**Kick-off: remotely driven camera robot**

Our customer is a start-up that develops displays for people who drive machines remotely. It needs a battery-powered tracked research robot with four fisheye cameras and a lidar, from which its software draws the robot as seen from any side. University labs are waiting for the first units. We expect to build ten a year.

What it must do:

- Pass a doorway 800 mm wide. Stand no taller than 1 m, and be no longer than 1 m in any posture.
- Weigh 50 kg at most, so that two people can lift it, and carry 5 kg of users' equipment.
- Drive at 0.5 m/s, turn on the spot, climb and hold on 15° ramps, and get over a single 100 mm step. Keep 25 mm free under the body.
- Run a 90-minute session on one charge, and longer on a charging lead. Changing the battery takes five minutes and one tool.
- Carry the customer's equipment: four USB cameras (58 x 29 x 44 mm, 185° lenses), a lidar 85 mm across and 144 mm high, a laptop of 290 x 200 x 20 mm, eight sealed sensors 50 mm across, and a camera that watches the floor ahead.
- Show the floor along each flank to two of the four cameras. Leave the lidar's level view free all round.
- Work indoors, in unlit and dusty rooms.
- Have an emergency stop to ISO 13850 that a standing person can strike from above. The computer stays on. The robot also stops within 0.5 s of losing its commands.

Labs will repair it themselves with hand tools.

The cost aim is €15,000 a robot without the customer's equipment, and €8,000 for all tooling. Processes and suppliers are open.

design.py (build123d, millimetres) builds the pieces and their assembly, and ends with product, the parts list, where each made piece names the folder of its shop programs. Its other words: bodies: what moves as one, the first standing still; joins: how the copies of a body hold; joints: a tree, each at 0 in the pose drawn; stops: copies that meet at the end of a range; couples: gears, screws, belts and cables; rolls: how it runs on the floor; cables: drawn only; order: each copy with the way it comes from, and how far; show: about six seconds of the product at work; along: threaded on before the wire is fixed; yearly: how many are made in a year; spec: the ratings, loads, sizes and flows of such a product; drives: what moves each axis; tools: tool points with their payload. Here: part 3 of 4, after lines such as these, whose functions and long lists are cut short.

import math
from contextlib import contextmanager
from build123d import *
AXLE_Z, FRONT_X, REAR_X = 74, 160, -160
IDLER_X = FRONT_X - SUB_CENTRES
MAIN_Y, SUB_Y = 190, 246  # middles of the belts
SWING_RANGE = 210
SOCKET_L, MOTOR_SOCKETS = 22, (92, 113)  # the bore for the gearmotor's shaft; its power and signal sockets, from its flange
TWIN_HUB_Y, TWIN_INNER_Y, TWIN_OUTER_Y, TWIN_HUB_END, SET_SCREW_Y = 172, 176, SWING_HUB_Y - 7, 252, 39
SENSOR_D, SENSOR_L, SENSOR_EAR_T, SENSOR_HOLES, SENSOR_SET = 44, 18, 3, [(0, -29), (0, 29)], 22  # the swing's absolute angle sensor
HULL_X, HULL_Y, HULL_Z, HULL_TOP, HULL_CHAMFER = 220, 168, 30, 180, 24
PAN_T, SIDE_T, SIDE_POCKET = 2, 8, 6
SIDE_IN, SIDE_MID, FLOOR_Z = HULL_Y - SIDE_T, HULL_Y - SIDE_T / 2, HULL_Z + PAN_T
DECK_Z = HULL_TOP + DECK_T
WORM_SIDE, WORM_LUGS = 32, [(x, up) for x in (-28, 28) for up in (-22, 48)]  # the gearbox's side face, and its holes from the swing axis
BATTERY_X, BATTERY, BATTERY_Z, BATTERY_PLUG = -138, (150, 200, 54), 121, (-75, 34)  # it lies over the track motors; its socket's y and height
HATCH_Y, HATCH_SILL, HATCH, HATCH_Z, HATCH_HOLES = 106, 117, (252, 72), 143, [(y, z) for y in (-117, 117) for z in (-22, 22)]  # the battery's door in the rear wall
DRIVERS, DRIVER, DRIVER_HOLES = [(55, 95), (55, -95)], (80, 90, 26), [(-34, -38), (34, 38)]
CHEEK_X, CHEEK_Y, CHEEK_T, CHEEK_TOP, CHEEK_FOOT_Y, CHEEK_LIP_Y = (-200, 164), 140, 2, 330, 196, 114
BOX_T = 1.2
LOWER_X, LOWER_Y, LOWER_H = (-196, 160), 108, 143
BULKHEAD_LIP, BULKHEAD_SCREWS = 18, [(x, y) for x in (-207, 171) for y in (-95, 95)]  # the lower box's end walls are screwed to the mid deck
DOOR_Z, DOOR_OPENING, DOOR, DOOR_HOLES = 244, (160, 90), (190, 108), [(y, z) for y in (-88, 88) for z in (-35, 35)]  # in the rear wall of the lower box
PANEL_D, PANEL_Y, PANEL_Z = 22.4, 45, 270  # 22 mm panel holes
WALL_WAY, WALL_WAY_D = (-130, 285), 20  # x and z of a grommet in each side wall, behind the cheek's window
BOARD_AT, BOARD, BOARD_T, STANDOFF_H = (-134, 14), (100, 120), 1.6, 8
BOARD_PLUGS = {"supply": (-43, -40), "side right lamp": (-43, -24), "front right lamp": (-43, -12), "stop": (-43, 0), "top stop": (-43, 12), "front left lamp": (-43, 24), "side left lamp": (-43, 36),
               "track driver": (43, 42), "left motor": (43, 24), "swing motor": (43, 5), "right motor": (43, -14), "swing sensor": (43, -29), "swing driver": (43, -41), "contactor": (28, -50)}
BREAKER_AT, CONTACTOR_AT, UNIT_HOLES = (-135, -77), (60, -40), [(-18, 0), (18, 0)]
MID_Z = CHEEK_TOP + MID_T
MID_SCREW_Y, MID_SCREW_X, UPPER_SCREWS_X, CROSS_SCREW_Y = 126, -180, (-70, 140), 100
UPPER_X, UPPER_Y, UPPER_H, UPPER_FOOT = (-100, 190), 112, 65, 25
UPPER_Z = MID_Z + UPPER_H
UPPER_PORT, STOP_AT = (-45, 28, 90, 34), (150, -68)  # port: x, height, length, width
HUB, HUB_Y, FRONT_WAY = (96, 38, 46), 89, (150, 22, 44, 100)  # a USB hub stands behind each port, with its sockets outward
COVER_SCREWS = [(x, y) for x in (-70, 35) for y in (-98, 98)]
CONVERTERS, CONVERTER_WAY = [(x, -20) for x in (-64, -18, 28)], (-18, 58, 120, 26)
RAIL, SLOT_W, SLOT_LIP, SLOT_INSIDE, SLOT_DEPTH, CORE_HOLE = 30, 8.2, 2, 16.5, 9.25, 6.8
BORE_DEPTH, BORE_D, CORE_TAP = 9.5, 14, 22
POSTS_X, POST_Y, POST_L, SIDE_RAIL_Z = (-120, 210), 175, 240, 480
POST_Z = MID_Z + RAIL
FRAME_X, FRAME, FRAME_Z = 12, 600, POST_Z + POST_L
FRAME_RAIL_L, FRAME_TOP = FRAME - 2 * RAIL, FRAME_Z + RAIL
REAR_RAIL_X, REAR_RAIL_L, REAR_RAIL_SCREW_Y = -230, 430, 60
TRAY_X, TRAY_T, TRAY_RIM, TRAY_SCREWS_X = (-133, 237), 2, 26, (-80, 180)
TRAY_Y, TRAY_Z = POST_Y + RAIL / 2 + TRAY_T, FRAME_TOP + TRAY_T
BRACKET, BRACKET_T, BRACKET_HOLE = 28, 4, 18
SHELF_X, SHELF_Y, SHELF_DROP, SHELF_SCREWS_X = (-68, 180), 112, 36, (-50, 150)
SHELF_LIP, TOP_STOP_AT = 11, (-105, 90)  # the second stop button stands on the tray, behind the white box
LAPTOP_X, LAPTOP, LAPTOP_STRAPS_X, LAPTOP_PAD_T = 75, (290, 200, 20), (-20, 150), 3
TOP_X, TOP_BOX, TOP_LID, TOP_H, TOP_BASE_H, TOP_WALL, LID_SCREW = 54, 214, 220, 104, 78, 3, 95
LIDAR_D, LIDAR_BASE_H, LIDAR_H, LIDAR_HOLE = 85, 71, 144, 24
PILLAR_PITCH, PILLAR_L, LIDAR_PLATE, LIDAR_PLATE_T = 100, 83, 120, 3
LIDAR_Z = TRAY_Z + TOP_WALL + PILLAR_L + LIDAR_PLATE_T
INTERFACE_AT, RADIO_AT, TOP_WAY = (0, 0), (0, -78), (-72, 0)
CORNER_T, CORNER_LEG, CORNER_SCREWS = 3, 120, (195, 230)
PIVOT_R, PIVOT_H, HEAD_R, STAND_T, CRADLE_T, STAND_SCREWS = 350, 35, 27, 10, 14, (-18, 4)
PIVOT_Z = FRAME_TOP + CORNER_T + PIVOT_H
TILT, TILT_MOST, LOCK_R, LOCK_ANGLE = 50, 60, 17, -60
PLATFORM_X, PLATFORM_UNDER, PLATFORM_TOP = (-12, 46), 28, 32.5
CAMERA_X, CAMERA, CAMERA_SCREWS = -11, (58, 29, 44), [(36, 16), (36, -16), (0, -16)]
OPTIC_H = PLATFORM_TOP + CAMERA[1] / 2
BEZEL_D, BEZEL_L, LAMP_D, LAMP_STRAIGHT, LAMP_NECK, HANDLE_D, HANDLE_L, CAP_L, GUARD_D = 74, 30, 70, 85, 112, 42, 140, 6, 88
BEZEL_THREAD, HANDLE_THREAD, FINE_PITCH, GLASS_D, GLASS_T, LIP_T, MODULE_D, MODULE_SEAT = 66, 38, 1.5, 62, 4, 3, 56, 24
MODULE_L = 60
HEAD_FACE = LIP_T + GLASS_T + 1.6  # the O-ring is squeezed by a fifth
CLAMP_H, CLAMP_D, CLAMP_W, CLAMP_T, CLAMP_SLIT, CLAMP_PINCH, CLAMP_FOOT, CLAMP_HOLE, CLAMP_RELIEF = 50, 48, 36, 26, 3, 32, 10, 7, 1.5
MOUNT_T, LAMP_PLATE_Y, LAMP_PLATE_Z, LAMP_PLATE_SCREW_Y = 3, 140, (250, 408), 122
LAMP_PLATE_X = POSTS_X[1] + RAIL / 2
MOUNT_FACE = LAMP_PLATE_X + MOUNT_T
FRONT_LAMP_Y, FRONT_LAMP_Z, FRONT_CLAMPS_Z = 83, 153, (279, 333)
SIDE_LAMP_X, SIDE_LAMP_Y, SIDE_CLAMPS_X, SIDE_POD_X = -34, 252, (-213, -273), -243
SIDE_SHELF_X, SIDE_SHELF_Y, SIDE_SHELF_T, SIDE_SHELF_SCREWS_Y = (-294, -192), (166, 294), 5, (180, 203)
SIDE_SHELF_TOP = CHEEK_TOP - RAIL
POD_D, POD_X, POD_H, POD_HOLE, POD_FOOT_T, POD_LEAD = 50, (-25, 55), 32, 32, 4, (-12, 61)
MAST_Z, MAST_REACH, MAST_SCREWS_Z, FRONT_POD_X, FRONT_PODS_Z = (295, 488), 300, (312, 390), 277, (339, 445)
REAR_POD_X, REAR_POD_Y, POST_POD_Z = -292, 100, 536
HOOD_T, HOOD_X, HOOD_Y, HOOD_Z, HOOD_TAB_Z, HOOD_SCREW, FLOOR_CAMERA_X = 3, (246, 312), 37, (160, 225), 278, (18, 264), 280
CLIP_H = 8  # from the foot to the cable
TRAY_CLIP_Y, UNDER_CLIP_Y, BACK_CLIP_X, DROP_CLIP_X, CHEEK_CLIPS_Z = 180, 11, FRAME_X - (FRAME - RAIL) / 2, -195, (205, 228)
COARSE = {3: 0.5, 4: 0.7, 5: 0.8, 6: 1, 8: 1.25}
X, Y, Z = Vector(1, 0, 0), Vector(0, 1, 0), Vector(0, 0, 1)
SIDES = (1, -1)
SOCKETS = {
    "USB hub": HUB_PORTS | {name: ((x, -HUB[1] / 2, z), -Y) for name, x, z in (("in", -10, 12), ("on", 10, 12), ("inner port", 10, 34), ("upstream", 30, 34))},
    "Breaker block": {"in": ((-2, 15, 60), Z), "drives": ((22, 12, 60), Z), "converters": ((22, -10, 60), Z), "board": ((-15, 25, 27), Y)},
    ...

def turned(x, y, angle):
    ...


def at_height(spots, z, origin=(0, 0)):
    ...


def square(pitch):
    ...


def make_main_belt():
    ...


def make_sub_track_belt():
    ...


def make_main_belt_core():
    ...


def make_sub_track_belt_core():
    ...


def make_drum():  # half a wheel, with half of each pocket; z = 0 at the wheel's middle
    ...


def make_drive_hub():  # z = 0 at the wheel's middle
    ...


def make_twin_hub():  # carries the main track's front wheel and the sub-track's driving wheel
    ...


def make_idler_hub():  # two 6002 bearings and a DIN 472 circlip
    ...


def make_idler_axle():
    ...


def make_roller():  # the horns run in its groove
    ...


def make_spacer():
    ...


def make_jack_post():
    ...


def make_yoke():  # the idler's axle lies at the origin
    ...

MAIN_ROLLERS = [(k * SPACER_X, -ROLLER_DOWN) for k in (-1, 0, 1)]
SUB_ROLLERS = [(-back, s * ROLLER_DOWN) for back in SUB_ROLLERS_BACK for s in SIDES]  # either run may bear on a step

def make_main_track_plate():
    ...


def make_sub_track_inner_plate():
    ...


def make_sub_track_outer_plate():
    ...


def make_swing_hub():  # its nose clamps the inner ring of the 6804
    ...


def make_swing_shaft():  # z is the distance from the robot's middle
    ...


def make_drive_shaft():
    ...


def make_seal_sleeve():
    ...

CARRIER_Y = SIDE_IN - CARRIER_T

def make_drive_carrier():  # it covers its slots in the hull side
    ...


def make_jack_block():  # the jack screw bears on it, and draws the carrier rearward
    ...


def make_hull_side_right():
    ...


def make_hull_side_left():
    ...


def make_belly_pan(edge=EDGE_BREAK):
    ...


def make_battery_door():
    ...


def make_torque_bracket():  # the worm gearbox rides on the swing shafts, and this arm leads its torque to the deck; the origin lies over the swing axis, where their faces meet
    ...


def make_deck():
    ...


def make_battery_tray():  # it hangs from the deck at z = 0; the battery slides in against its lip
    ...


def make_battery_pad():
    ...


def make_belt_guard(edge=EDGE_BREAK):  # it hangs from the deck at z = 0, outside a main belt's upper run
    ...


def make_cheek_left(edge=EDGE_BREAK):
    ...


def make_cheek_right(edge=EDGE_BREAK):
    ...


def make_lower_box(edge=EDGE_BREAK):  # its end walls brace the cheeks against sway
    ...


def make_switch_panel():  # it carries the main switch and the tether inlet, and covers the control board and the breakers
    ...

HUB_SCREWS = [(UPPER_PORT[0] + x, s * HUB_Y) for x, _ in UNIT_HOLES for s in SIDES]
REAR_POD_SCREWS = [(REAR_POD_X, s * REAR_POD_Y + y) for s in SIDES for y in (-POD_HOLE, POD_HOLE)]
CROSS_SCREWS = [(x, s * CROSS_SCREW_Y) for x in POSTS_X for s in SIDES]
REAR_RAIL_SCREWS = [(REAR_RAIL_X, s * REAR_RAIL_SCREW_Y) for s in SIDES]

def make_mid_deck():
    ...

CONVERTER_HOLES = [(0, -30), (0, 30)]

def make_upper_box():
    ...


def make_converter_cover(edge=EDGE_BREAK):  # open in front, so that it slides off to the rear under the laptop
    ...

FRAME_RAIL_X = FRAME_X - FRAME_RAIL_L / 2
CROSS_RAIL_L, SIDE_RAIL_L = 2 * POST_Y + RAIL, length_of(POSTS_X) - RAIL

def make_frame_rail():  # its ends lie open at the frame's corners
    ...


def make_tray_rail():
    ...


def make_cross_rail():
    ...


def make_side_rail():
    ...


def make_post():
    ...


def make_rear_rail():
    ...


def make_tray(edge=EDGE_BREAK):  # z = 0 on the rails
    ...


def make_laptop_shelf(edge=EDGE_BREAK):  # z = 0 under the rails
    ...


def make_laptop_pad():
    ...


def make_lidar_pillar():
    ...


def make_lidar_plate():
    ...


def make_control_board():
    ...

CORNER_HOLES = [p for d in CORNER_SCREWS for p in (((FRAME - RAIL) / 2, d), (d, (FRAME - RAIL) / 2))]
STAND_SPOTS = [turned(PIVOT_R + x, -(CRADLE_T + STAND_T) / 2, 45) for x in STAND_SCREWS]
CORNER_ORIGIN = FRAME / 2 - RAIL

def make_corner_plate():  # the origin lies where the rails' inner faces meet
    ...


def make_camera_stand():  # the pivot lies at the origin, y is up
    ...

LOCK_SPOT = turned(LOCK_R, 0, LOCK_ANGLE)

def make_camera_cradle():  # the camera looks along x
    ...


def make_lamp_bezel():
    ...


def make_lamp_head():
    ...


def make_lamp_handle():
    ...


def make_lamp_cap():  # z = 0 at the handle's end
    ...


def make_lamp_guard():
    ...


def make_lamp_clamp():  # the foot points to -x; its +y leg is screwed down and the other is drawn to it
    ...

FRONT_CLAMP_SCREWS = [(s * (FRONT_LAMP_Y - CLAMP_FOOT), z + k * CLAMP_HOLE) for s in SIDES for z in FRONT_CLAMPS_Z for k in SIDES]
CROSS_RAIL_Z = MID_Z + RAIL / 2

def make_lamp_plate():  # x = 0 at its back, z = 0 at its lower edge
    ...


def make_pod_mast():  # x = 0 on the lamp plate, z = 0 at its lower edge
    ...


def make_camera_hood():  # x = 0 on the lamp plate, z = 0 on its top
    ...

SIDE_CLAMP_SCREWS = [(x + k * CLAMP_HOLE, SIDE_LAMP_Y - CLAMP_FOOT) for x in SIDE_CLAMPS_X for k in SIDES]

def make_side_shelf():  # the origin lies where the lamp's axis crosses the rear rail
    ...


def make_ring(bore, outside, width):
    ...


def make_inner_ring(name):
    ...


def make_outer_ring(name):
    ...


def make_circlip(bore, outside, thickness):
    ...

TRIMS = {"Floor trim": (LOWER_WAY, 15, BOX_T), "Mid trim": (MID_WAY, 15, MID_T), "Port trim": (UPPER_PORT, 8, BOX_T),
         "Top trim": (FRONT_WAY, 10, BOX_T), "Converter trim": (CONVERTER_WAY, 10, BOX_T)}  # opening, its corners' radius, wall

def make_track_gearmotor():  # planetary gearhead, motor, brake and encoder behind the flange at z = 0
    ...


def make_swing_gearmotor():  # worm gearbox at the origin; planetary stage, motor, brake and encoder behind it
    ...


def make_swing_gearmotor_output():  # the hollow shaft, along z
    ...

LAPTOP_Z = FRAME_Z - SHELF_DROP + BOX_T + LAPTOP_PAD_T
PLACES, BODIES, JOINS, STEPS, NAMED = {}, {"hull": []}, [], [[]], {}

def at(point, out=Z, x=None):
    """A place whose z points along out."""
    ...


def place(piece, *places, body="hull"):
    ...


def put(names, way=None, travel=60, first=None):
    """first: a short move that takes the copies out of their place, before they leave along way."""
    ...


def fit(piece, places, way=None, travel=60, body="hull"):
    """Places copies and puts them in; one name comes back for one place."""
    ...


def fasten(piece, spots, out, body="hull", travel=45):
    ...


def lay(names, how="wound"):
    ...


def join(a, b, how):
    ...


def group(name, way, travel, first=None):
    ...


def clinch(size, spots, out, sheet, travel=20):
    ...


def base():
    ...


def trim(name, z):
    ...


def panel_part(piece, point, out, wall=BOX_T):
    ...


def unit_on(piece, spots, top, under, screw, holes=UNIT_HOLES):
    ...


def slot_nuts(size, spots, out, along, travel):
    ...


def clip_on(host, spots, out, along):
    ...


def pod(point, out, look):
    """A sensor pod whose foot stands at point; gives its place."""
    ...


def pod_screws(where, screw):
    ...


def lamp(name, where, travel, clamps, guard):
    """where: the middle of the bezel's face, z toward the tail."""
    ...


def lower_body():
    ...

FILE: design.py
def portal(x, facing):
    """A cross rail with its two posts."""
    with group(f"portal {x}", Z, 30):
        fit("Cross rail", at((x, -CROSS_RAIL_L / 2, CROSS_RAIL_Z), Y, -Z))
        slot_nuts(6, [(x, s * CROSS_SCREW_Y, MID_Z) for s in SIDES], -Z, Y, 320)
        fit("Post", [at((x, s * POST_Y, POST_Z), Z, facing * X) for s in SIDES], Z, 20)
        fasten("Cap screw M8x40", [(x, s * POST_Y, MID_Z + BORE_DEPTH) for s in SIDES], -Z, travel=60)
        if facing > 0:
            slot_nuts(6, [(LAMP_PLATE_X, s * LAMP_PLATE_SCREW_Y, CROSS_RAIL_Z) for s in SIDES], X, Y, 340)
            for s in SIDES:
                slot_nuts(5, [(x - RAIL / 2, s * POST_Y, POST_POD_Z + k * POD_HOLE) for k in SIDES], -X, Z, 120)


def upper_body():
    with group("mid deck", Z, 30):
        clinch(5, at_height(REAR_POD_SCREWS, CHEEK_TOP), -Z, fit("Mid deck", Pos(0, 0, CHEEK_TOP)))
        trim("Mid trim", CHEEK_TOP)
        for x, facing in zip(POSTS_X, (-1, 1)):
            portal(x, facing)
        fasten("Button screw M6x10", at_height(CROSS_SCREWS, CHEEK_TOP), -Z)
        fit("USB hub", [at((UPPER_PORT[0], s * HUB_Y, MID_Z), Z, s * X) for s in SIDES], Z)
        fasten("Button screw M4x10", at_height(HUB_SCREWS, CHEEK_TOP), -Z)
    fasten("Button screw M4x8", at_height(BULKHEAD_SCREWS, MID_Z), Z)
    fasten("Button screw M5x8", [(MID_SCREW_X, s * MID_SCREW_Y, MID_Z) for s in SIDES], Z)
    with group("upper box", Z, 290):
        box = fit("Upper box", Pos(0, 0, MID_Z))
        clinch(4, at_height(COVER_SCREWS, UPPER_Z - BOX_T), -Z, box, 80)
        lay(place("Port trim", *[at((UPPER_PORT[0], s * UPPER_Y, MID_Z + UPPER_PORT[1]), -s * Y, X) for s in SIDES]))
        trim("Top trim", UPPER_Z - BOX_T)
        trim("Converter trim", UPPER_Z - BOX_T)
        panel_part("Stop button", (*STOP_AT, UPPER_Z), Z)
        for volts, spot in zip((5, 12, 19), CONVERTERS):
            unit_on(f"Converter {volts} V", [spot], UPPER_Z, UPPER_Z - BOX_T, "Button screw M4x8", CONVERTER_HOLES)
        fit("Converter cover", Pos(0, 0, UPPER_Z), -X, 170)
        fasten("Button screw M4x6", at_height(COVER_SCREWS, UPPER_Z + BOX_T), Z)
    fasten("Button screw M5x10", [(x, s * MID_SCREW_Y, MID_Z + BOX_T) for x in UPPER_SCREWS_X for s in SIDES], Z)
    for s in SIDES:
        fit("Side rail", at((POSTS_X[0] + RAIL / 2, s * POST_Y, SIDE_RAIL_Z), X, Z), s * Y, 50)
    for x, facing in zip(POSTS_X, (-1, 1)):
        fasten("Cap screw M8x40", [(x + facing * (RAIL / 2 - BORE_DEPTH), s * POST_Y, SIDE_RAIL_Z) for s in SIDES], facing * X, travel=60)
    for s in SIDES:
        PODS["post", s] = pod((POSTS_X[1] - RAIL / 2, s * POST_Y, POST_POD_Z), -X, s * Y)
        pod_screws(PODS["post", s], "Button screw M5x12")


def lamps_and_pods():
    with group("front lamps", X, 60):
        plate = fit("Lamp plate", Pos(LAMP_PLATE_X, 0, LAMP_PLATE_Z[0]))
        clinch(5, [(LAMP_PLATE_X, 0, z) for z in MAST_SCREWS_Z] + [(LAMP_PLATE_X, s * HOOD_SCREW[0], HOOD_SCREW[1]) for s in SIDES], -X, plate)
        fit("Camera hood", Pos(MOUNT_FACE, 0, HOOD_Z[1]), X)
        fasten("Button screw M5x8", [(MOUNT_FACE + HOOD_T, s * HOOD_SCREW[0], HOOD_SCREW[1]) for s in SIDES], X)
        fit("Floor camera", at((FLOOR_CAMERA_X, 0, HOOD_Z[1] - HOOD_T), -Z, X), -Z, 80)
        fasten("Button screw M4x10", at_height(UNIT_HOLES, HOOD_Z[1], (FLOOR_CAMERA_X, 0)), Z)
        with group("pod mast", X, 110):
            clinch(5, [(FRONT_POD_X, POD_H + MOUNT_T, z + s * POD_HOLE) for z in FRONT_PODS_Z for s in SIDES], Y, fit("Pod mast", Pos(MOUNT_FACE, 0, MAST_Z[0])))
        fasten("Button screw M5x8", [(MOUNT_FACE + MOUNT_T, 0, z) for z in MAST_SCREWS_Z], X)
        for z in FRONT_PODS_Z:
            PODS["front", z] = pod((FRONT_POD_X, POD_H, z), -Y, X)
            pod_screws(PODS["front", z], "Button screw M5x10")
        seats = {s: [at((MOUNT_FACE + CLAMP_H, s * FRONT_LAMP_Y, z), -s * Z, X) for z in FRONT_CLAMPS_Z] for s in SIDES}
        clamps = {s: list(zip(fit("Lamp clamp", seats[s], X), seats[s])) for s in SIDES}
        fasten("Countersunk screw M4x10", [(LAMP_PLATE_X, y, z) for y, z in FRONT_CLAMP_SCREWS], -X)
        for s in SIDES:
            lamp(f"front lamp {s}", Pos(MOUNT_FACE + CLAMP_H, s * FRONT_LAMP_Y, FRONT_LAMP_Z), 220, clamps[s], True)
    fasten("Button screw M6x10", [(MOUNT_FACE, s * LAMP_PLATE_SCREW_Y, CROSS_RAIL_Z) for s in SIDES], X)
    under = SIDE_SHELF_TOP - SIDE_SHELF_T
    with group("side lamps", -X, 300, -6 * Z):
        fit("Rear rail", at((REAR_RAIL_X, -REAR_RAIL_L / 2, CHEEK_TOP - RAIL / 2), Y, -Z))
        slot_nuts(6, at_height(REAR_RAIL_SCREWS, CHEEK_TOP), Z, Y, 320)
        slot_nuts(6, [(REAR_RAIL_X, s * y, SIDE_SHELF_TOP) for y in SIDE_SHELF_SCREWS_Y for s in SIDES], -Z, Y, 460)
        for s in SIDES:
            fit("Side shelf", at((REAR_RAIL_X, s * SIDE_LAMP_Y, SIDE_SHELF_TOP - (1 + s) * SIDE_SHELF_T / 2), s * Z, X), -Z)
            fasten("Button screw M6x12", [(REAR_RAIL_X, s * y, under) for y in SIDE_SHELF_SCREWS_Y], -Z)
            seats = [at((x, s * SIDE_LAMP_Y, SIDE_SHELF_TOP + CLAMP_H), s * X, Z) for x in SIDE_CLAMPS_X]
            clamps = list(zip(fit("Lamp clamp", seats, Z), seats))
            fasten("Button screw M4x12", [(x, s * y, under) for x, y in SIDE_CLAMP_SCREWS], -Z)
            PODS["side", s] = pod((SIDE_POD_X, s * SIDE_LAMP_Y, under), -Z, X)
            pod_screws(PODS["side", s], "Button screw M5x10")
            lamp(f"side lamp {s}", at((SIDE_LAMP_X, s * SIDE_LAMP_Y, SIDE_SHELF_TOP + CLAMP_H), -X, Z), 140, clamps, False)
    fasten("Button screw M6x10", at_height(REAR_RAIL_SCREWS, MID_Z), Z)
    for s in SIDES:
        PODS["rear", s] = pod((REAR_POD_X, s * REAR_POD_Y, MID_Z), Z, -X)
        pod_screws(PODS["rear", s], "Button screw M5x10")


RAIL_ENDS = [(e, FRAME_X + e * FRAME_RAIL_L / 2) for e in SIDES]
FRAME_MID = FRAME_Z + RAIL / 2
BRACKET_Y = POST_Y - RAIL / 2


def top_frame():
    with group("tray rails", Z, 40):
        fit("Laptop shelf", Pos(0, 0, FRAME_Z))
        for s in SIDES:
            with group(f"tray rail {s}", Z, 40):
                fit("Tray rail", at((FRAME_RAIL_X, s * POST_Y, FRAME_MID), X, Z))
                slot_nuts(6, [(x, s * POST_Y, FRAME_Z) for x in SHELF_SCREWS_X], -Z, X, 360)
                slot_nuts(6, [(x, s * (POST_Y + RAIL / 2), FRAME_MID) for x in TRAY_SCREWS_X], s * Y, X, 390)
                slot_nuts(6, [(x - e * BRACKET_HOLE, s * BRACKET_Y, FRAME_MID) for e, x in RAIL_ENDS], -s * Y, X, 550)
        fasten("Button screw M6x8", [(x, s * POST_Y, FRAME_Z - BOX_T) for x in SHELF_SCREWS_X for s in SIDES], -Z)
        for foam in fit("Laptop pad", [Pos(x, 0, LAPTOP_Z - LAPTOP_PAD_T) for x in LAPTOP_STRAPS_X], Z, 80):
            join(foam, "Laptop shelf-1", "glue")
        laptop = fit("Laptop", Pos(LAPTOP_X, 0, LAPTOP_Z), Z, 80)
        straps = place("Laptop strap", *[Pos(x, 0, FRAME_Z - SHELF_DROP) for x in LAPTOP_STRAPS_X])
        lay(straps, "threaded")
        for strap in straps:
            join(strap, laptop, "tie")
            join(strap, "Laptop shelf-1", "tie")
    fasten("Cap screw M8x40", [(x, s * POST_Y, FRAME_TOP - BORE_DEPTH) for x in POSTS_X for s in SIDES], Z, travel=60)
    with group("tray", Z, 50):
        floor, pillars = TRAY_Z + TOP_WALL, at_height(square(PILLAR_PITCH), 0, (TOP_X, 0))
        clip_on(fit("Tray", Pos(0, 0, FRAME_TOP)), [(-78, s * UNDER_CLIP_Y, FRAME_TOP) for s in SIDES], -Z, X)
        panel_part("Stop button", (*TOP_STOP_AT, TRAY_Z), Z, TRAY_T)
        fit("White box", Pos(TOP_X, 0, TRAY_Z), Z)
        fit("Grommet", Pos(TOP_X + TOP_WAY[0], TOP_WAY[1], FRAME_TOP), Z, 90)
        unit_on("Lidar interface", [(TOP_X + INTERFACE_AT[0], INTERFACE_AT[1])], floor, FRAME_TOP, "Button screw M4x12")
        unit_on("Wireless adapter", [(TOP_X + RADIO_AT[0], RADIO_AT[1])], floor, FRAME_TOP, "Button screw M4x12")
        fit("Lidar pillar", [Pos(x, y, floor) for x, y, _ in pillars], Z, 90)
        fasten("Button screw M5x16", [(x, y, FRAME_TOP) for x, y, _ in pillars], -Z)
        with group("lidar", Z, 40):
            fit("Lidar plate", Pos(TOP_X, 0, LIDAR_Z - LIDAR_PLATE_T))
            NAMED["lidar"] = place("Lidar base", Pos(TOP_X, 0, LIDAR_Z)) + place("Lidar head", Pos(TOP_X, 0, LIDAR_Z + LIDAR_BASE_H), body="lidar head")
            put(NAMED["lidar"], Z, 30)
            fasten("Button screw M5x10", at_height(square(2 * LIDAR_HOLE), LIDAR_Z - LIDAR_PLATE_T, (TOP_X, 0)), -Z)
        fasten("Button screw M5x12", [(x, y, LIDAR_Z) for x, y, _ in pillars], Z, travel=160)
        fit("White lid", Pos(TOP_X, 0, TRAY_Z + TOP_BASE_H), Z, 180)
        fasten("Cap screw M4x16", at_height(square(2 * LID_SCREW), TRAY_Z + TOP_BASE_H + 6, (TOP_X, 0)), Z)
    for s in SIDES:
        fasten("Button screw M6x10", [(x, s * TRAY_Y, FRAME_MID) for x in TRAY_SCREWS_X], s * Y)
    reach = (FRAME - RAIL) / 2
    for e, x in RAIL_ENDS:
        with group(f"end rail {e}", e * X, 60):
            fit("Frame rail", at((FRAME_X + e * reach, -FRAME_RAIL_L / 2, FRAME_MID), Y, Z))
            slot_nuts(6, [(x, s * (BRACKET_Y - BRACKET_HOLE), FRAME_MID) for s in SIDES], -e * X, Y, 440)
            slot_nuts(6, [(FRAME_X + e * reach, s * y, FRAME_TOP) for y in CORNER_SCREWS for s in SIDES], Z, Y, 530)
            fit("Corner bracket", [at((x, s * BRACKET_Y, FRAME_MID), e * s * Z, -e * X) for s in SIDES], -e * X)
            fasten("Button screw M6x12", [(x - e * BRACKET_T, s * (BRACKET_Y - BRACKET_HOLE), FRAME_MID) for s in SIDES], -e * X)
        for s in SIDES:
            fasten("Button screw M6x12", [(x - e * BRACKET_HOLE, s * (BRACKET_Y - BRACKET_T), FRAME_MID)], -s * Y, travel=30)


CORNERS = {"front left": 0, "rear left": 90, "rear right": 180, "front right": 270}


def pivot(corner):
    """The place of a camera's stand: x outward, y up, z along the pivot."""
    return Pos(FRAME_X, 0, PIVOT_Z) * Rot(0, 0, CORNERS[corner] + 45) * Pos(PIVOT_R, 0, 0) * Rot(90, 0, 0)


def cradle(corner):
    return pivot(corner) * Rot(0, 0, -TILT)

def corner_cameras():
    holes = {c: [Vector(*turned(*p, angle), FRAME_TOP + CORNER_T) + X * FRAME_X for p in CORNER_HOLES] for c, angle in CORNERS.items()}
    reach = (FRAME - RAIL) / 2
    for corner, angle in CORNERS.items():
        with group(f"{corner} stand", Z, 30):
            fit("Corner plate", Pos(FRAME_X, 0, FRAME_TOP) * Rot(0, 0, angle) * Pos(CORNER_ORIGIN, CORNER_ORIGIN))
            NAMED[corner] = [fit("Camera stand", pivot(corner) * Pos(0, 0, CRADLE_T / 2), Z)]
            fasten("Button screw M4x10", [Vector(*turned(*p, angle), FRAME_TOP) + X * FRAME_X for p in STAND_SPOTS], -Z)
    fasten("Button screw M6x10", [p for spots in holes.values() for p in spots if abs(p.Y) < reach - 1], Z)
    for s in SIDES:
        with group(f"long rail {s}", -Z, 40):
            fit("Frame rail", at((FRAME_RAIL_X, s * reach, FRAME_MID), X, Z))
            slot_nuts(6, [(FRAME_X + e * x, s * reach, FRAME_TOP) for x in CORNER_SCREWS for e in SIDES], Z, X, 530)
    fasten("Button screw M6x10", [p for spots in holes.values() for p in spots if abs(p.Y) > reach - 1], Z)
    for corner in CORNERS:
        body, head = f"{corner} camera", cradle(corner)
        look, up, across = (axis.direction for axis in (head.x_axis, head.y_axis, head.z_axis))
        with group(body, Z, 90):
            NAMED[corner].append(fit("Camera cradle", head, body=body))
            camera = fit("Camera", head, up, 30, body)
            fasten("Cap screw M3x8", [(head * Pos(x, PLATFORM_UNDER, z)).position for x, z in CAMERA_SCREWS], -up, body, 70)
            fit("Fisheye lens", head * Pos(CAMERA_X + CAMERA[0] + 3, OPTIC_H, 0) * Rot(0, 90, 0), look, 20, body)
            join(fit("USB plug", head * Pos(CAMERA_X, OPTIC_H, 0), -look, 20, body), camera, "press")  # plugged in and held by its two M2 screws
        face = CRADLE_T / 2 + STAND_T
        fasten("Washer M6", [(head * Pos(0, 0, face)).position], across, body)
        fasten("Wave washer M6", [(head * Pos(0, 0, face + 1.6)).position], across, body)
        fasten("Cap screw M6x25", [(head * Pos(0, 0, face + 2.1)).position], across, body)
        fasten("Washer M5", [(head * Pos(*LOCK_SPOT, face)).position], across, body)
        NAMED[corner] += fasten("Cap screw M5x20", [(head * Pos(*LOCK_SPOT, face + 1)).position], across, body)


def cable_clips():
    clip_on("Tray-1", [(x, s * TRAY_CLIP_Y, TRAY_Z) for s in SIDES for x in (100, -60)], Z, X)
    clip_on("Frame rail-2", [(BACK_CLIP_X, y, FRAME_TOP) for y in (90, 0)], Z, Y)
    clip_on("Tray rail-2", [(DROP_CLIP_X, -BRACKET_Y, FRAME_MID)], Y, Z)
    for s, side in zip(SIDES, ("left", "right")):
        clip_on(f"Cheek {side}-1", [(-178, s * CHEEK_Y, z) for z in CHEEK_CLIPS_Z], s * Y, X)


def doors():
    """Both close last, at the rear: the board's plugs are in, and the battery is connected."""
    with group("switch panel", -X, 60):
        fit("Switch panel", at((LOWER_X[0], 0, DOOR_Z), -X, -Y))
        panel_part("Main switch", (LOWER_X[0] - BOX_T, -PANEL_Y, PANEL_Z), -X)
        panel_part("Tether inlet", (LOWER_X[0] - BOX_T, PANEL_Y, PANEL_Z), -X)
    fasten("Button screw M4x6", [(LOWER_X[0] - BOX_T, y, DOOR_Z + z) for y, z in DOOR_HOLES], -X)
    fit("Battery", Pos(BATTERY_X, 0, BATTERY_Z), -X, 200)
    with group("battery door", -X, 40):
        door = fit("Battery door", at((-HULL_X, 0, HATCH_Z), -X, -Y))
        join(fit("Battery pad", at((-HULL_X, 0, BATTERY_Z + BATTERY[2] / 2), X, Y), X, 20), door, "glue")
    fasten("Button screw M4x8", [(-HULL_X - PAN_T, y, HATCH_Z + z) for y, z in HATCH_HOLES], -X)


PODS, BOARD_TOP = {}, DECK_Z + STANDOFF_H + BOARD_T
for stage in (base, lower_body, upper_body, lamps_and_pods, top_frame, corner_cameras, cable_clips, doors):
    stage()


def cable(d, finish, *corners, radius=None, start="hull"):
    """A cable along straight runs from corner to corner, with the corners rounded."""
    spots = [Vector(c) for c in corners]
    runs = [b - a for a, b in zip(spots, spots[1:])]
    ways = [run.normalized() for run in runs]
    need = [0, *[(radius or 5 * d) * math.tan(math.radians(a.get_angle(b)) / 2) for a, b in zip(ways, ways[1:])], 0]
    share = [min(1, run.length / max(a + b, 1)) for run, a, b in zip(runs, need, need[1:])]
    points = [(spots[0], ways[0])]
    for k in range(1, len(runs)):
        reach = need[k] * min(share[k - 1], share[k])
        points += [(spots[k] - ways[k - 1] * reach, ways[k - 1]), (spots[k] + ways[k] * reach, ways[k])]
    points.append((spots[-1], ways[-1]))
    kept = points[:1] + [q for p, q in zip(points, points[1:]) if (q[0] - p[0]).length > 1]
    CABLES.append({"d": d, "finish": finish, "through": [["hull" if k else start, [round(v, 2) for v in p], [round(v, 4) for v in way]] for k, (p, way) in enumerate(kept)]})


def from_board(plug, height):
    x, y = BOARD_AT[0] + BOARD_PLUGS[plug][0], BOARD_AT[1] + BOARD_PLUGS[plug][1]
    return (x, y, BOARD_TOP), (x, y, height)


def lead(where, length):
    return [(where * Pos(POD_LEAD[0], 0, POD_LEAD[1] + k)).position for k in (0, length)]


def from_socket(copy, name, length, kind=None):
    """The mouth of a unit's socket, and the point length in front of it."""
    piece, _, number = copy.rpartition("-")
    point, out = SOCKETS[kind or piece][name]
    return [(PLACES[piece][int(number) - 1] * Pos(Vector(point) + out * k)).position for k in (0, length)]


def to_socket(*socket):
    return from_socket(*socket)[::-1]


def to_port(s, column, row, length):
    """Into a hub from outside; its columns count from the rear."""
    return to_socket(HUBS[s], (column if s > 0 else 3 - column, row), length)


def through_wall(s, outside, plug, height, dx, dz):
    """Through a side wall's grommet, dx and dz off its middle, and down beside the door to a plug of the board."""
    x, z, (end, bend) = WALL_WAY[0] + dx, WALL_WAY[1] + dz, from_board(plug, height)
    y = s * (LOWER_Y - 16 - (height - 220) / 2)
    return (x, s * outside, z), (x, y, z), (end[0], y, z), (end[0], y, height), bend, end


# Supply rails
#   24 V (21 to 29.4), 30 A: the fused battery through the main switch to three breakers; 2 x 4 mm2. The battery's lead hangs in a loop, so that the battery slides out before it is unplugged.
#     The tether inlet (charger, 29.4 V 10 A, fused, with a blocking diode) joins on the battery's side, so the switch cuts both.
#   24 V drives: the 20 A breaker through the contactor to both drivers; 4.7 A rated and 9.4 A peak a motor; 2 x 2.5 mm2.
#   24 V control, 2.3 A: the 5 A breaker to the control board (4 A fuse); 2 x 1 mm2. Both stop buttons lie in series in the supply of contactor coil and brakes,
#     which the board pulses to 24 V when the battery is full.
#   24 V converters, 5 A: the 10 A breaker, 2 x 1 mm2, to 5 V 10 A (hubs, cameras, pods), 12 V 4 A (lidar) and 19 V 4.7 A (laptop).
# Loads
#   Left and right motor: the left driver's two channels. Swing motor: the right driver. Each has a power cable of 2 x 1.5 mm2.
#   Three brakes (0.25 A) and three encoders (5 V): board plugs J4 to J6, by one six-core cable a motor; each encoder has its own counter. Drivers' PWM: J7 and J8.
#   Swing angle sensor (5 V): J14; the controller keeps the swing within its range by it. Stop buttons: J2 and J13. Contactor coil: J3. Four lamps, 0.33 A each: J9 to J12.
#   Only the four lamps share a kind of plug; the three motors' plugs are coded by pins, and each other lead fits its own socket on the board and no other.
#   The board carries the controller's tilt sensor.
#   Four cameras, eight pods and the floor camera: USB to the outer sockets of the two chained hubs, and on to the laptop. The board's controller: USB to the right hub.
#   Lidar: interface box, then Ethernet to the laptop. Wireless adapter: its own USB lead to the laptop.
CABLES, POWER, SIGNAL, BLUE = [], "#b3261e rubber", "black rubber", "#3f6fc0 plastic"
TERMINAL_X, TERMINAL_Z, SOCKET_X = DRIVERS[0][0] - 28, FLOOR_Z + DRIVER[2], REAR_X + 35
HUBS, BREAKERS, CONTACTOR, INTERFACE = {1: "USB hub-1", -1: "USB hub-2"}, "Breaker block-1", "Contactor-1", "Lidar interface-1"
LAPTOP_BACK, LAPTOP_PORT_Z = LAPTOP_X - LAPTOP[0] / 2, 581


def power_cables():
    tail, motor_y = LOWER_X[0] - BOX_T + 36, CARRIER_Y - MOTOR_SOCKETS[0]
    y, z = BATTERY_PLUG[0], BATTERY_Z + BATTERY_PLUG[1]
    cable(7.5, POWER, (BATTERY_X + BATTERY[0] / 2 + 6, y, z), (-30, y, z), (-30, y, 50), (-30, -28, 50), (-30, -28, 322), (-137, -44, 322), (-137, -44, PANEL_Z + 5), (tail, -44, PANEL_Z + 5), radius=23)
    cable(7.5, POWER, (tail, -49.5, PANEL_Z - 3), *to_socket(BREAKERS, "in", 24))
    cable(7.5, POWER, (tail, PANEL_Y, PANEL_Z - 3), (-137, PANEL_Y, PANEL_Z - 3), (-137, -40.5, PANEL_Z - 3), (tail, -40.5, PANEL_Z - 3))
    cable(6, POWER, *from_socket(BREAKERS, "drives", 32), *to_socket(CONTACTOR, "in", 32))
    for s, side, y in zip(SIDES, ("left", "right"), (-28, -44)):
        cable(6, POWER, *from_socket(CONTACTOR, side, 35), (-5, y, 160), (TERMINAL_X, s * 120, 160), (TERMINAL_X, s * 120, TERMINAL_Z))
    cable(5, POWER, (TERMINAL_X, 100, TERMINAL_Z), (TERMINAL_X, 100, 95), (-60, 100, 95), (-95, motor_y, AXLE_Z), (SOCKET_X, motor_y, AXLE_Z))
    cable(5, POWER, (TERMINAL_X, 80, TERMINAL_Z), (TERMINAL_X, 80, 82), (-30, 60, 70), (-85, -motor_y, AXLE_Z), (SOCKET_X, -motor_y, AXLE_Z))
    cable(5, POWER, (30, -75, TERMINAL_Z), (30, -75, 114), (30, -35, 114))
    cable(4, POWER, *from_board("supply", 210), *to_socket(BREAKERS, "board", 26))
    converters = [f"Converter {volts} V-1" for volts in (5, 12, 19)]
    cable(4, POWER, *from_socket(BREAKERS, "converters", 62), (-71, 58, 305), *to_socket(converters[0], "in", 33, "Converter"))
    for first, second in zip(converters, converters[1:]):
        cable(4, POWER, *from_socket(first, "on", 20, "Converter"), *to_socket(second, "in", 20, "Converter"))
    cable(4, POWER, *from_socket(converters[0], "out", 26, "Converter"), (-64, 51, 385), *to_socket(HUBS[1], "in", 22))
    cable(4, POWER, from_socket(HUBS[1], "on", 0)[0], from_socket(HUBS[-1], "in", 0)[0])
    cable(4, SIGNAL, *from_socket(converters[1], "out", 33, "Converter"), (-18, 58, 388), (140, 58, 388), (140, 58, 552), (-108, UNDER_CLIP_Y, 552),
          *[(x, UNDER_CLIP_Y, FRAME_TOP - CLIP_H) for x in (-108, -62)], (-44, 8, 612), (-17, 8, 612), *to_socket(INTERFACE, "in", 36))
    cable(4, SIGNAL, *from_socket(converters[2], "out", 40, "Converter"), (28, 65, 380), (152, 65, 380), (152, 65, 544), *[(-100, 65, z) for z in (544, LAPTOP_PORT_Z)], (LAPTOP_BACK, 65, LAPTOP_PORT_Z))


def signal_cables():
    motor_y = CARRIER_Y - MOTOR_SOCKETS[1]
    for s, side in zip(SIDES, ("left", "right")):
        plug, bend = from_board(f"{side} motor", 215)
        cable(4, SIGNAL, plug, bend, (-50, plug[1], 215), (-50, plug[1], 100), (-85, s * motor_y, 100), (-105, s * motor_y, AXLE_Z), (SOCKET_X, s * motor_y, AXLE_Z))
    cable(4, SIGNAL, *from_board("swing motor", 215), (-15, 19, 215), (-15, 19, 150), (12, -62, 150), (12, -62, 114), (12, -35, 114))
    sensor_y = SENSOR_L / 2 - SIDE_IN
    cable(4, SIGNAL, *from_board("swing sensor", 215), (-40, -12, 215), (-40, -12, 172), (110, 0, 172), (110, sensor_y, 160), (110, sensor_y, AXLE_Z), (FRONT_X - SENSOR_D / 2 - 6, sensor_y, AXLE_Z))
    for s, driver, x in zip(SIDES, ("track", "swing"), (-10, -42)):
        cable(4, SIGNAL, *from_board(f"{driver} driver", 228), (x, s * 44, 228), (x, s * 44, 171), (87, s * 95, 171), (87, s * 95, FLOOR_Z + 20))
    cable(4, SIGNAL, *from_board("contactor", 238), *to_socket(CONTACTOR, "coil", 90))
    cable(4, SIGNAL, *from_board("stop", 250), (-20, -12, 250), (-20, -12, 345), (*STOP_AT, 345), (*STOP_AT, UPPER_Z - 36))
    cable(4, SIGNAL, (*TOP_STOP_AT, TRAY_Z - 36), (*TOP_STOP_AT, 570), (-148, 154, 470), (-148, 154, 325), *through_wall(1, 154, "top stop", 246, -2, 4))
    usb = (BOARD_AT[0] + 12, BOARD_AT[1] + BOARD[1] / 2, BOARD_TOP + 3)
    cable(4, SIGNAL, usb, Vector(usb) + Y * 20, (-55, 90, 240), (-55, -48, 290), (-55, -48, 345), *to_socket(HUBS[-1], "inner port", 22))
    cable(4, SIGNAL, *from_socket(HUBS[1], "inner port", 40), *to_socket(HUBS[-1], "upstream", 40))
    cable(5, BLUE, *from_socket(HUBS[1], "upstream", 40), (137, 14, 367), (137, 14, 546), *[(-100, -40, z) for z in (546, LAPTOP_PORT_Z)], (LAPTOP_BACK, -40, LAPTOP_PORT_Z))
    cable(5, SIGNAL, *from_socket(INTERFACE, "Ethernet", 36), (-17, -8, 612), (-46, -8, 612), *[(x, -UNDER_CLIP_Y, FRAME_TOP - CLIP_H) for x in (-66, -102)],
          *[(x, -UNDER_CLIP_Y, LAPTOP_PORT_Z) for x in (-102, LAPTOP_BACK)])
    cable(6, SIGNAL, (TOP_X, 0, LIDAR_Z), from_socket(INTERFACE, "lidar", 0)[0])
    cable(4, SIGNAL, *from_socket("Wireless adapter-1", "USB", 44), (-25, 0, 665), (-25, 0, 612), (-110, 0, 612), *[(x, 0, LAPTOP_PORT_Z) for x in (-110, LAPTOP_BACK)])


def lamp_and_pod_cables():
    module, cheek = HEAD_FACE + MODULE_L, CHEEK_Y + CLIP_H
    for s, side in zip(SIDES, ("left", "right")):
        x, y, z = MOUNT_FACE + CLAMP_H, s * FRONT_LAMP_Y, SIDE_SHELF_TOP + CLAMP_H
        cable(4, SIGNAL, (x, y, FRONT_LAMP_Z + module), (x, y, 462), (240, s * 150, 440), (240, s * 150, 314), (200, s * 150, 314), (175, s * 126, 314), (-80, s * 126, 314),
              *through_wall(s, 126, f"front {side} lamp", 234, 4, 0))
        cable(4, SIGNAL, (SIDE_LAMP_X - module, s * SIDE_LAMP_Y, z), (-345, s * SIDE_LAMP_Y, z), (-345, s * 235, 245), *[(x, s * cheek, CHEEK_CLIPS_Z[1]) for x in (-205, -145)],
              *through_wall(s, 156, f"side {side} lamp", 222, -2, -4))
        cable(3.5, SIGNAL, *lead(PODS["side", s], 30), *[(x, s * cheek, CHEEK_CLIPS_Z[0]) for x in (-205, -135)], (-75, s * 160, 295), *to_port(s, 0, 0, 52))
        cable(3.5, SIGNAL, *lead(PODS["rear", s], 26), (-110, s * 142, 378), *to_port(s, 0, 1, 34))
        cable(3.5, SIGNAL, *lead(PODS["post", s], 26), (100, s * 140, 500), (90, s * 136, 400), *to_port(s, 3, 1, 30))
    cable(3.5, SIGNAL, *lead(PODS["front", FRONT_PODS_Z[0]], 17), (265, -46, 425), (205, -40, 425), (185, 152, 425), (-35, 170, 410), *to_port(1, 2, 0, 62))
    cable(3.5, SIGNAL, *lead(PODS["front", FRONT_PODS_Z[1]], 17), (195, -40, 445), (175, 146, 440), (-35, 150, 425), *to_port(1, 2, 1, 40))
    cable(3.5, SIGNAL, *from_socket("Floor camera-1", "USB", 66), (185, 154, 250), (178, 154, 354), *to_port(1, 3, 0, 46))


CAMERA_ROUTES = {
    "front right": [*[(x, -TRAY_CLIP_Y, TRAY_Z + CLIP_H) for x in (159, -80)], (-165, -140, 665), (-152, -148, 540), (-150, -146, 440)],
    "rear right": [(-172, -220, 705), *[(DROP_CLIP_X, CLIP_H - BRACKET_Y, z) for z in (680, 540)], (-150, -207, 420), (-84, -208, 400)],
    "rear left": [(-262, 185, 660), *[(BACK_CLIP_X, y, FRAME_TOP + CLIP_H) for y in (125, -30)], (-262, -70, 648), (-222, -110, 640), (-228, -125, 580), (-275, -195, 560),
                  (-297, -210, 480), (-260, -210, 432), (-200, -210, 440), (-118, -205, 490), (-77, -205, 452), (0, -205, 460), (62, -205, 530), (45, -140, 520), (20, -140, 440)],
    "front left": [*[(x, TRAY_CLIP_Y, TRAY_Z + CLIP_H) for x in (159, -110)], (-165, 100, 646), (-158, -30, 644), (-180, -118, 644), (-165, -125, 540), (-140, -135, 462)],
}


def camera_cables():
    for corner, column, row in (("front right", 1, 1), ("front left", 2, 1), ("rear right", 1, 0), ("rear left", 2, 0)):
        bend, port = to_port(-1, column, row, 66 - 26 * row)
        plug = [(cradle(corner) * Pos(CAMERA_X - 24 - back, OPTIC_H, 0)).position for back in (0, 55)]
        cable(6, BLUE, *plug, *CAMERA_ROUTES[corner], (bend.X, bend.Y - 8, 405 + 15 * row), bend, port, radius=45, start=f"{corner} camera")


for harness in (power_cables, signal_cables, lamp_and_pod_cables, camera_cables):
    harness()

ALUMINIUM, SHEET, PROFILE, STAINLESS = "aluminium 6061-T6", "aluminium 5052-H32", "aluminium 6063-T6", "stainless steel 304"
BRIGHT, BLACK = "aluminium", "black anodised"
MADE = {
    ("rubber NR", "black rubber"): ["Main belt", "Sub-track belt"],
    (STAINLESS, "stainless steel"): ["Yoke"],
    ("stainless steel 303", "stainless steel"): ["Jack post", "Idler axle", "Seal sleeve"],
    ("acetal (POM)", "black plastic"): ["Roller", "Lamp guard"],
    ("alloy steel 42CrMo4", "blackened steel"): ["Swing shaft", "Drive shaft", "Swing hub"],
    ("aluminium 7075-T6", BLACK): ["Drive hub"],
    (ALUMINIUM, BRIGHT): ["Twin hub", "Idler hub", "Drive carrier", "Jack block", "Spacer", "Hull side left", "Hull side right", "Main track plate", "Sub-track inner plate",
                          "Sub-track outer plate", "Deck", "Mid deck", "Lidar pillar", "Lidar plate", "Lamp bezel", "Lamp clamp", "Lamp plate", "Side shelf"],
    (ALUMINIUM, BLACK): ["Drum", "Corner plate", "Camera stand", "Camera cradle", "Lamp head", "Lamp handle", "Lamp cap"],
    (SHEET, BRIGHT): ["Belly pan", "Battery door", "Torque bracket", "Battery tray", "Belt guard", "Cheek left", "Cheek right", "Lower box", "Switch panel", "Upper box", "Tray", "Pod mast", "Camera hood"],
    (SHEET, "#8c8a60 paint"): ["Converter cover"],
    (SHEET, BLACK): ["Laptop shelf"],
    (PROFILE, BLACK): ["Frame rail", "Tray rail", "Cross rail", "Side rail", "Rear rail"],
    (PROFILE, BRIGHT): ["Post"],
    ("foam", "black foam"): ["Battery pad", "Laptop pad"],
    ("FR4", "green"): ["Control board"],
}


def thread(d, start, way, depth, pitch=None, male=False):
    return {"male": male, "d": d, "pitch": pitch or COARSE[d], "from": list(Vector(start)), "to": list(Vector(start) + way * depth)}


def tapped(spots, d, depth, way=Z):
    return [thread(d, p, way, depth) for p in spots]


def bought(name, finish, grams, material="steel", **more):
    return {"bought": name, "finish": finish, "material": material, "grams": grams, **more}


def cased(name, finish, grams, holes=UNIT_HOLES):
    return bought(name, finish, grams, "aluminium", threads=tapped(at_height(holes, 0), 4, 9))


def panel(name, finish, grams):
    return bought(name, finish, grams, "PA6", threads=[thread(22, (0, 0, 0), -Z, 12, 1, True)])


TRACK_MOTOR = "geared DC motor 24 V 90 W, two-stage planetary head 40:1, spring brake 0.15 N m and encoder 500 lines"
SWING_MOTOR = "geared DC motor 24 V 90 W, worm head 400:1, hollow shaft 18, spring brake and encoder"
SWING_SENSOR = "absolute angle sensor, hollow shaft 18, 360 degrees, analogue output, 5 V 0.1 W"
LIDAR = "32-beam lidar with its own spin motor, 12 V 12 W"
STANDARDS = {"Cap screw": "ISO4762", "Button screw": "ISO7380", "Countersunk screw": "ISO10642", "Set screw": "ISO4026", "Hex screw": "ISO4017", "Wave washer": "DIN137", "Nut": "ISO4032", "Washer": "ISO7089", "Clinch nut": "CLINCH",
             "Inner ring": "BEARING", "Outer ring": "BEARING"}
PIECES = {name: {"folder": name.lower().replace(" ", "_").replace("-", "_"), "material": material, "finish": finish} for (material, finish), names in MADE.items() for name in names}
PIECES |= {name: {"bought": f"{STANDARDS[kind]} {size}"} for name in PLACES for kind, _, size in [name.rpartition(" ")] if kind in STANDARDS}
PIECES |= {
    "Standoff": {"bought": "STANDOFF M3x8"},
    "Gland": {"bought": "GLAND M12", "finish": "black plastic"},
    "O-ring": {"bought": "ORING 58x2"},
    "Wide washer M6": bought("washer ISO 7093, 6.4 x 18 x 1.6", "zinc steel", 3),
    "Large washer M6": bought("washer ISO 7094, 6.6 x 22 x 2", "blackened steel", 5),
    "Circlip 20": bought("circlip DIN 471 20 x 1.2", "blackened steel", 1.3, "spring steel", flexible=True),
    "Circlip 32": bought("circlip DIN 472 32 x 1.2", "blackened steel", 2, "spring steel", flexible=True),
    "Circlip 37": bought("circlip DIN 472 37 x 1.5", "blackened steel", 4, "spring steel", flexible=True),
    "Key 5x22": bought("parallel key DIN 6885 A 5 x 5 x 22", "steel", 4),
    "Key 6x36": bought("parallel key DIN 6885 A 6 x 6 x 36", "steel", 10),
    "Main belt core": bought("endless woven aramid flat belt 1000 x 40 x 0.8, 60 N/mm at 1% stretch", "#c9b458 fabric", 34, "fabric"),
    "Sub-track belt core": bought("endless woven aramid flat belt 820 x 40 x 0.8, 60 N/mm at 1% stretch", "#c9b458 fabric", 28, "fabric"),
    **{name: bought(f"rubber edge trim for {wall} mm sheet, cut to length", "black rubber", round((way[2] + way[3]) / 25), "rubber EPDM") for name, (way, _, wall) in TRIMS.items()},
    "Cable clip": bought("self-adhesive cable clip, a cord grip for 3 to 6 mm", "black plastic", 1, "PA6"),
    "Grommet": bought("cable grommet for a 30 mm hole", "black rubber", 3, "rubber EPDM"),
    "Wall grommet": bought("cable grommet for a 20 mm hole", "black rubber", 2, "rubber EPDM"),
    "Lip seal": bought("shaft seal 20 x 28 x 4, NBR", "black rubber", 3, "rubber NBR"),
    "Slot nut M5": bought("slot nut M5 with spring ball, for slot 8", "zinc steel", 8, threads=[thread(5, (0, 0, -0.6), -Z, 6.9)]),
    "Slot nut M6": bought("slot nut M6 with spring ball, for slot 8", "zinc steel", 8, threads=[thread(6, (0, 0, -0.6), -Z, 6.9)]),
    "Corner bracket": bought("die-cast corner bracket 28 x 28 for slot 8", BRIGHT, 20, "aluminium"),
    "Track gearmotor": bought(TRACK_MOTOR, "steel", 1100),
    "Track gearmotor output": bought(TRACK_MOTOR, "steel", 28),
    "Swing gearmotor": bought(SWING_MOTOR, "grey paint", 2000, "aluminium", threads=tapped([(x, WORM_SIDE, up) for x, up in WORM_LUGS], 6, 12, -Y)),
    "Swing gearmotor output": bought(SWING_MOTOR, "steel", 300, threads=tapped([(0, 15, s * SET_SCREW_Y) for s in SIDES], 6, 6, -Y)),
    "Swing sensor": bought(SWING_SENSOR, "black plastic", 35, "PA6"),
    "Swing sensor rotor": bought(SWING_SENSOR, "steel", 15, "aluminium", threads=tapped([(0, -15, SENSOR_SET)], 4, 6, Y)),
    "Battery": bought("lithium-ion battery 25.9 V 15 Ah with protection board, thermistor and 30 A fuse", "blue plastic", 2000, "ABS"),
    "Motor driver": bought("two-channel motor driver 24 V 2 x 12 A", "#d8541e paint", 130, "aluminium", threads=tapped(at_height(DRIVER_HOLES, 0), 4, 8)),
    "Breaker block": cased("block of three circuit breakers 32 V: 20 A, 10 A and 5 A", "black plastic", 180),
    "Contactor": cased("contactor 24 V coil 2 W, 50 A", "dark grey plastic", 200),
    "Converter 5 V": cased("DC converter 24 V to 5 V 50 W", BRIGHT, 150, CONVERTER_HOLES),
    "Converter 12 V": cased("DC converter 24 V to 12 V 50 W", BRIGHT, 150, CONVERTER_HOLES),
    "Converter 19 V": cased("DC converter 24 V to 19 V 90 W", BRIGHT, 170, CONVERTER_HOLES),
    "USB hub": cased("powered USB 3.0 hub, 9 ports, 5 V 2 W", "black paint", 130),
    "Lidar interface": cased("lidar interface box 12 V 1 W", "black plastic", 100),
    "Wireless adapter": cased("wireless video and command adapter, USB 5 V 3 W", "black plastic", 60),
    "Floor camera": cased("floor camera USB 5 V 1 W", "black paint", 110),
    "Stop button": panel("latching emergency stop button 22 mm, 2 NC, 24 V 6 A", "#c0281e plastic", 50),
    "Main switch": panel("main switch 22 mm, 32 V 40 A", "black plastic", 40),
    "Tether inlet": panel("tether socket 22 mm, 29.4 V 10 A, with fuse and blocking diode", "steel", 40),
    "Panel nut": bought("panel nut M22 x 1", "steel", 5, threads=[thread(22, (0, 0, 0), Z, 4, 1)]),
    "Laptop": bought("laptop 12 inch, 19 V 45 W", "black plastic", 1150, "ABS"),
    "Laptop strap": bought("hook-and-loop strap 20 wide", "black fabric", 8, "fabric"),
    "White box": bought("enclosure 220 x 220 x 104, base, drilled", "#dcdcd2 plastic", 380, "ABS", threads=tapped(at_height(square(2 * LID_SCREW), TOP_BASE_H), 4, 12, -Z)),
    "White lid": bought("lid for enclosure 220 x 220, drilled", "white plastic", 220, "ABS"),
    "Lidar base": bought(LIDAR, BRIGHT, 450, "aluminium", threads=tapped(at_height(square(2 * LIDAR_HOLE), 0), 5, 10)),
    "Lidar head": bought(LIDAR, BRIGHT, 550, "aluminium"),
    "Camera": bought("industrial camera USB 3.0, 2048 x 2048, 5 V 4.5 W", "#2c2e32 paint", 90, "aluminium",
                     threads=tapped([(x, PLATFORM_TOP, z) for x, z in CAMERA_SCREWS], 3, 5, Y) + [thread(25.4, (CAMERA_X + CAMERA[0] + 3, OPTIC_H, 0), -X, 6, 0.794)]),
    "Fisheye lens": bought("fisheye lens 2.7 mm, 185 degrees, C-mount", "black paint", 160, "aluminium", threads=[thread(25.4, (0, 0, 0), -Z, 4, 0.794, True)]),
    "USB plug": bought("USB 3.0 micro-B plug with locking screws", "#3f6fc0 plastic", 8, "PVC"),
    "Lamp glass": bought("toughened glass 62 x 4", "clear", 30, "glass"),
    "Lamp module": bought("LED module with reflector and driver, 24 V 8 W", "chrome", 80, "aluminium"),
    "Sensor pod": bought("sealed inspection sensor, USB 5 V 1 W", "black paint", 140, "aluminium"),
}
PIECES["Button screw M5x12"]["finish"] = PIECES["Button screw M5x16"]["finish"] = PIECES["Cap screw M4x16"]["finish"] = "stainless steel"
BEZEL_TURNS, HANDLE_TURNS = dict(d=BEZEL_THREAD, pitch=FINE_PITCH), dict(d=HANDLE_THREAD, pitch=FINE_PITCH)
PIECES["Lamp bezel"]["threads"] = [thread(start=(0, 0, BEZEL_L), way=-Z, depth=BEZEL_L - 13, **BEZEL_TURNS)]
PIECES["Lamp head"]["threads"] = [thread(start=(0, 0, 13), way=Z, depth=BEZEL_L - 17, male=True, **BEZEL_TURNS), thread(start=(0, 0, LAMP_NECK + 4), way=Z, depth=8, male=True, **HANDLE_TURNS)]
PIECES["Lamp handle"]["threads"] = [thread(start=(0, 0, z), way=way, depth=13, **HANDLE_TURNS) for z, way in ((0, Z), (HANDLE_L, -Z))]
PIECES["Lamp cap"]["threads"] = [thread(start=(0, 0, -4), way=-Z, depth=8, male=True, **HANDLE_TURNS), thread(12, (0, 0, -1), Z, CAP_L + 1, FINE_PITCH)]


def hinge(name, on, moves, point, axis=Y, **more):
    return {"name": name, "type": "hinge", "on": on, "moves": moves, "at": list(Vector(point)), "axis": list(axis), **more}


def belt_couples(rubber, wheels, name, carried):
    """wheels: the joint and the two drums of the driving wheel, then of the driven one. The belt meshes with all four drums, and turns the rollers that it lies on."""
    (drive, driving), (follows, driven) = wheels
    return [{"follows": follows, "drive": drive, "between": [driven[1], driving[1]], "belt": rubber},
            *[{"follows": f"{name} {k + 1}", "drive": joint, "between": [roller, drums[0]], "belt": rubber} for k, roller in enumerate(carried) for joint, drums in [wheels[k // 2]]]]


JOINTS = [hinge("swing", "hull", "sub-tracks", (FRONT_X, 0, AXLE_Z), range=[0, SWING_RANGE]), hinge("lidar", "hull", "lidar head", (TOP_X, 0, LIDAR_Z + LIDAR_BASE_H), Z)]
COUPLES, STOPS = [], []
for s, side in zip(SIDES, ("left", "right")):
    named = NAMED[side]
    JOINTS += [hinge(f"{side} track", "hull", f"{side} drive wheel", (REAR_X, s * MAIN_Y, AXLE_Z)),
               hinge(f"{side} front wheel", "hull", f"{side} front wheel", (FRONT_X, s * MAIN_Y, AXLE_Z)),
               hinge(f"{side} idler", "sub-tracks", f"{side} idler", (IDLER_X, s * SUB_Y, AXLE_Z)),
               *[hinge(f"{side} roller {k + 1}", "hull", f"{side} roller {k + 1}", (x, s * MAIN_Y, AXLE_Z + up)) for k, (x, up) in enumerate(MAIN_ROLLERS)],
               *[hinge(f"{side} sub-track roller {k + 1}", "sub-tracks", f"{side} sub-track roller {k + 1}", (FRONT_X + x, s * SUB_Y, AXLE_Z + up)) for k, (x, up) in enumerate(SUB_ROLLERS)]]
    COUPLES += belt_couples(named["main belt"], [(f"{side} track", named["drive drums"]), (f"{side} front wheel", named["front drums"])], f"{side} roller", named["rollers"])
    COUPLES += belt_couples(named["sub belt"], [(f"{side} front wheel", named["sub drums"]), (f"{side} idler", named["idler drums"])], f"{side} sub-track roller", named["sub rollers"])
for corner in CORNERS:
    stand, turning, lock = NAMED[corner]
    JOINTS.append(hinge(f"{corner} tilt", "hull", f"{corner} camera", pivot(corner).position, -pivot(corner).z_axis.direction, range=[-TILT, TILT_MOST - TILT], holds_by=[stand, turning]))
    STOPS += [{"joint": f"{corner} tilt", "at": angle, "between": [lock, stand]} for angle in (-TILT, TILT_MOST - TILT)]


def copies(piece, shape):
    return [where * shape for where in PLACES[piece]]


if __name__ == "__main__":
    assembly = Compound(children=[
        *copies("Belly pan", make_belly_pan()),  # Belly pan
        *copies("Hull side left", make_hull_side_left()),  # Hull side left
        *copies("Drive carrier", make_drive_carrier()),  # Drive carrier
        *copies("Drive shaft", make_drive_shaft()),  # Drive shaft
        *copies("Seal sleeve", make_seal_sleeve()),  # Seal sleeve
        *copies("Jack block", make_jack_block()),  # Jack block
        *copies("Drive hub", make_drive_hub()),  # Drive hub
        *copies("Drum", make_drum()),  # Drum
        *copies("Swing shaft", make_swing_shaft()),  # Swing shaft
        *copies("Twin hub", make_twin_hub()),  # Twin hub
        *copies("Spacer", make_spacer()),  # Spacer
        *copies("Roller", make_roller()),  # Roller
        *copies("Main belt core", make_main_belt_core()),  # Main belt core
        *copies("Main belt", make_main_belt()),  # Main belt
        *copies("Main track plate", make_main_track_plate()),  # Main track plate
        *copies("Sub-track inner plate", make_sub_track_inner_plate()),  # Sub-track inner plate
        *copies("Jack post", make_jack_post()),  # Jack post
        *copies("Idler hub", make_idler_hub()),  # Idler hub
        *copies("Idler axle", make_idler_axle()),  # Idler axle
        *copies("Yoke", make_yoke()),  # Yoke
        *copies("Sub-track belt core", make_sub_track_belt_core()),  # Sub-track belt core
        *copies("Sub-track belt", make_sub_track_belt()),  # Sub-track belt
        *copies("Sub-track outer plate", make_sub_track_outer_plate()),  # Sub-track outer plate
        *copies("Swing hub", make_swing_hub()),  # Swing hub
        *copies("Hull side right", make_hull_side_right()),  # Hull side right
        *copies("Torque bracket", make_torque_bracket()),  # Torque bracket
        *copies("Deck", make_deck()),  # Deck
        *copies("Battery door", make_battery_door()),  # Battery door
        *copies("Battery tray", make_battery_tray()),  # Battery tray
        *copies("Belt guard", make_belt_guard()),  # Belt guard
        *copies("Battery pad", make_battery_pad()),  # Battery pad
        *copies("Lower box", make_lower_box()),  # Lower box
        *copies("Control board", make_control_board()),  # Control board
        *copies("Switch panel", make_switch_panel()),  # Switch panel
        *copies("Cheek left", make_cheek_left()),  # Cheek left
        *copies("Cheek right", make_cheek_right()),  # Cheek right
        *copies("Mid deck", make_mid_deck()),  # Mid deck
        *copies("Cross rail", make_cross_rail()),  # Cross rail
        *copies("Post", make_post()),  # Post
        *copies("Upper box", make_upper_box()),  # Upper box
        *copies("Converter cover", make_converter_cover()),  # Converter cover
        *copies("Side rail", make_side_rail()),  # Side rail
        *copies("Lamp plate", make_lamp_plate()),  # Lamp plate
        *copies("Camera hood", make_camera_hood()),  # Camera hood
        *copies("Pod mast", make_pod_mast()),  # Pod mast
        *copies("Lamp clamp", make_lamp_clamp()),  # Lamp clamp
        *copies("Lamp head", make_lamp_head()),  # Lamp head
        *copies("Lamp guard", make_lamp_guard()),  # Lamp guard
        *copies("Lamp bezel", make_lamp_bezel()),  # Lamp bezel
        *copies("Lamp handle", make_lamp_handle()),  # Lamp handle
        *copies("Lamp cap", make_lamp_cap()),  # Lamp cap
        *copies("Rear rail", make_rear_rail()),  # Rear rail
        *copies("Side shelf", make_side_shelf()),  # Side shelf
        *copies("Laptop shelf", make_laptop_shelf()),  # Laptop shelf
        *copies("Tray rail", make_tray_rail()),  # Tray rail
        *copies("Laptop pad", make_laptop_pad()),  # Laptop pad
        *copies("Tray", make_tray()),  # Tray
        *copies("Lidar pillar", make_lidar_pillar()),  # Lidar pillar
        *copies("Lidar plate", make_lidar_plate()),  # Lidar plate
        *copies("Frame rail", make_frame_rail()),  # Frame rail
        *copies("Corner plate", make_corner_plate()),  # Corner plate
        *copies("Camera stand", make_camera_stand()),  # Camera stand
        *copies("Camera cradle", make_camera_cradle()),  # Camera cradle

        *copies("Swing gearmotor", make_swing_gearmotor()),  # Swing gearmotor
        *copies("Swing gearmotor output", make_swing_gearmotor_output()),  # Swing gearmotor output
        *copies("Inner ring 6805", make_inner_ring("6805")),  # Inner ring 6805
        *copies("Outer ring 6805", make_outer_ring("6805")),  # Outer ring 6805
        *copies("Inner ring 6002", make_inner_ring("6002")),  # Inner ring 6002
        *copies("Outer ring 6002", make_outer_ring("6002")),  # Outer ring 6002
        *copies("Circlip 37", make_circlip(32.5, 39, 1.5)),  # Circlip 37
        *copies("Lip seal", make_ring(20, 28, 4)),  # Lip seal
        *copies("Track gearmotor", make_track_gearmotor()),  # Track gearmotor
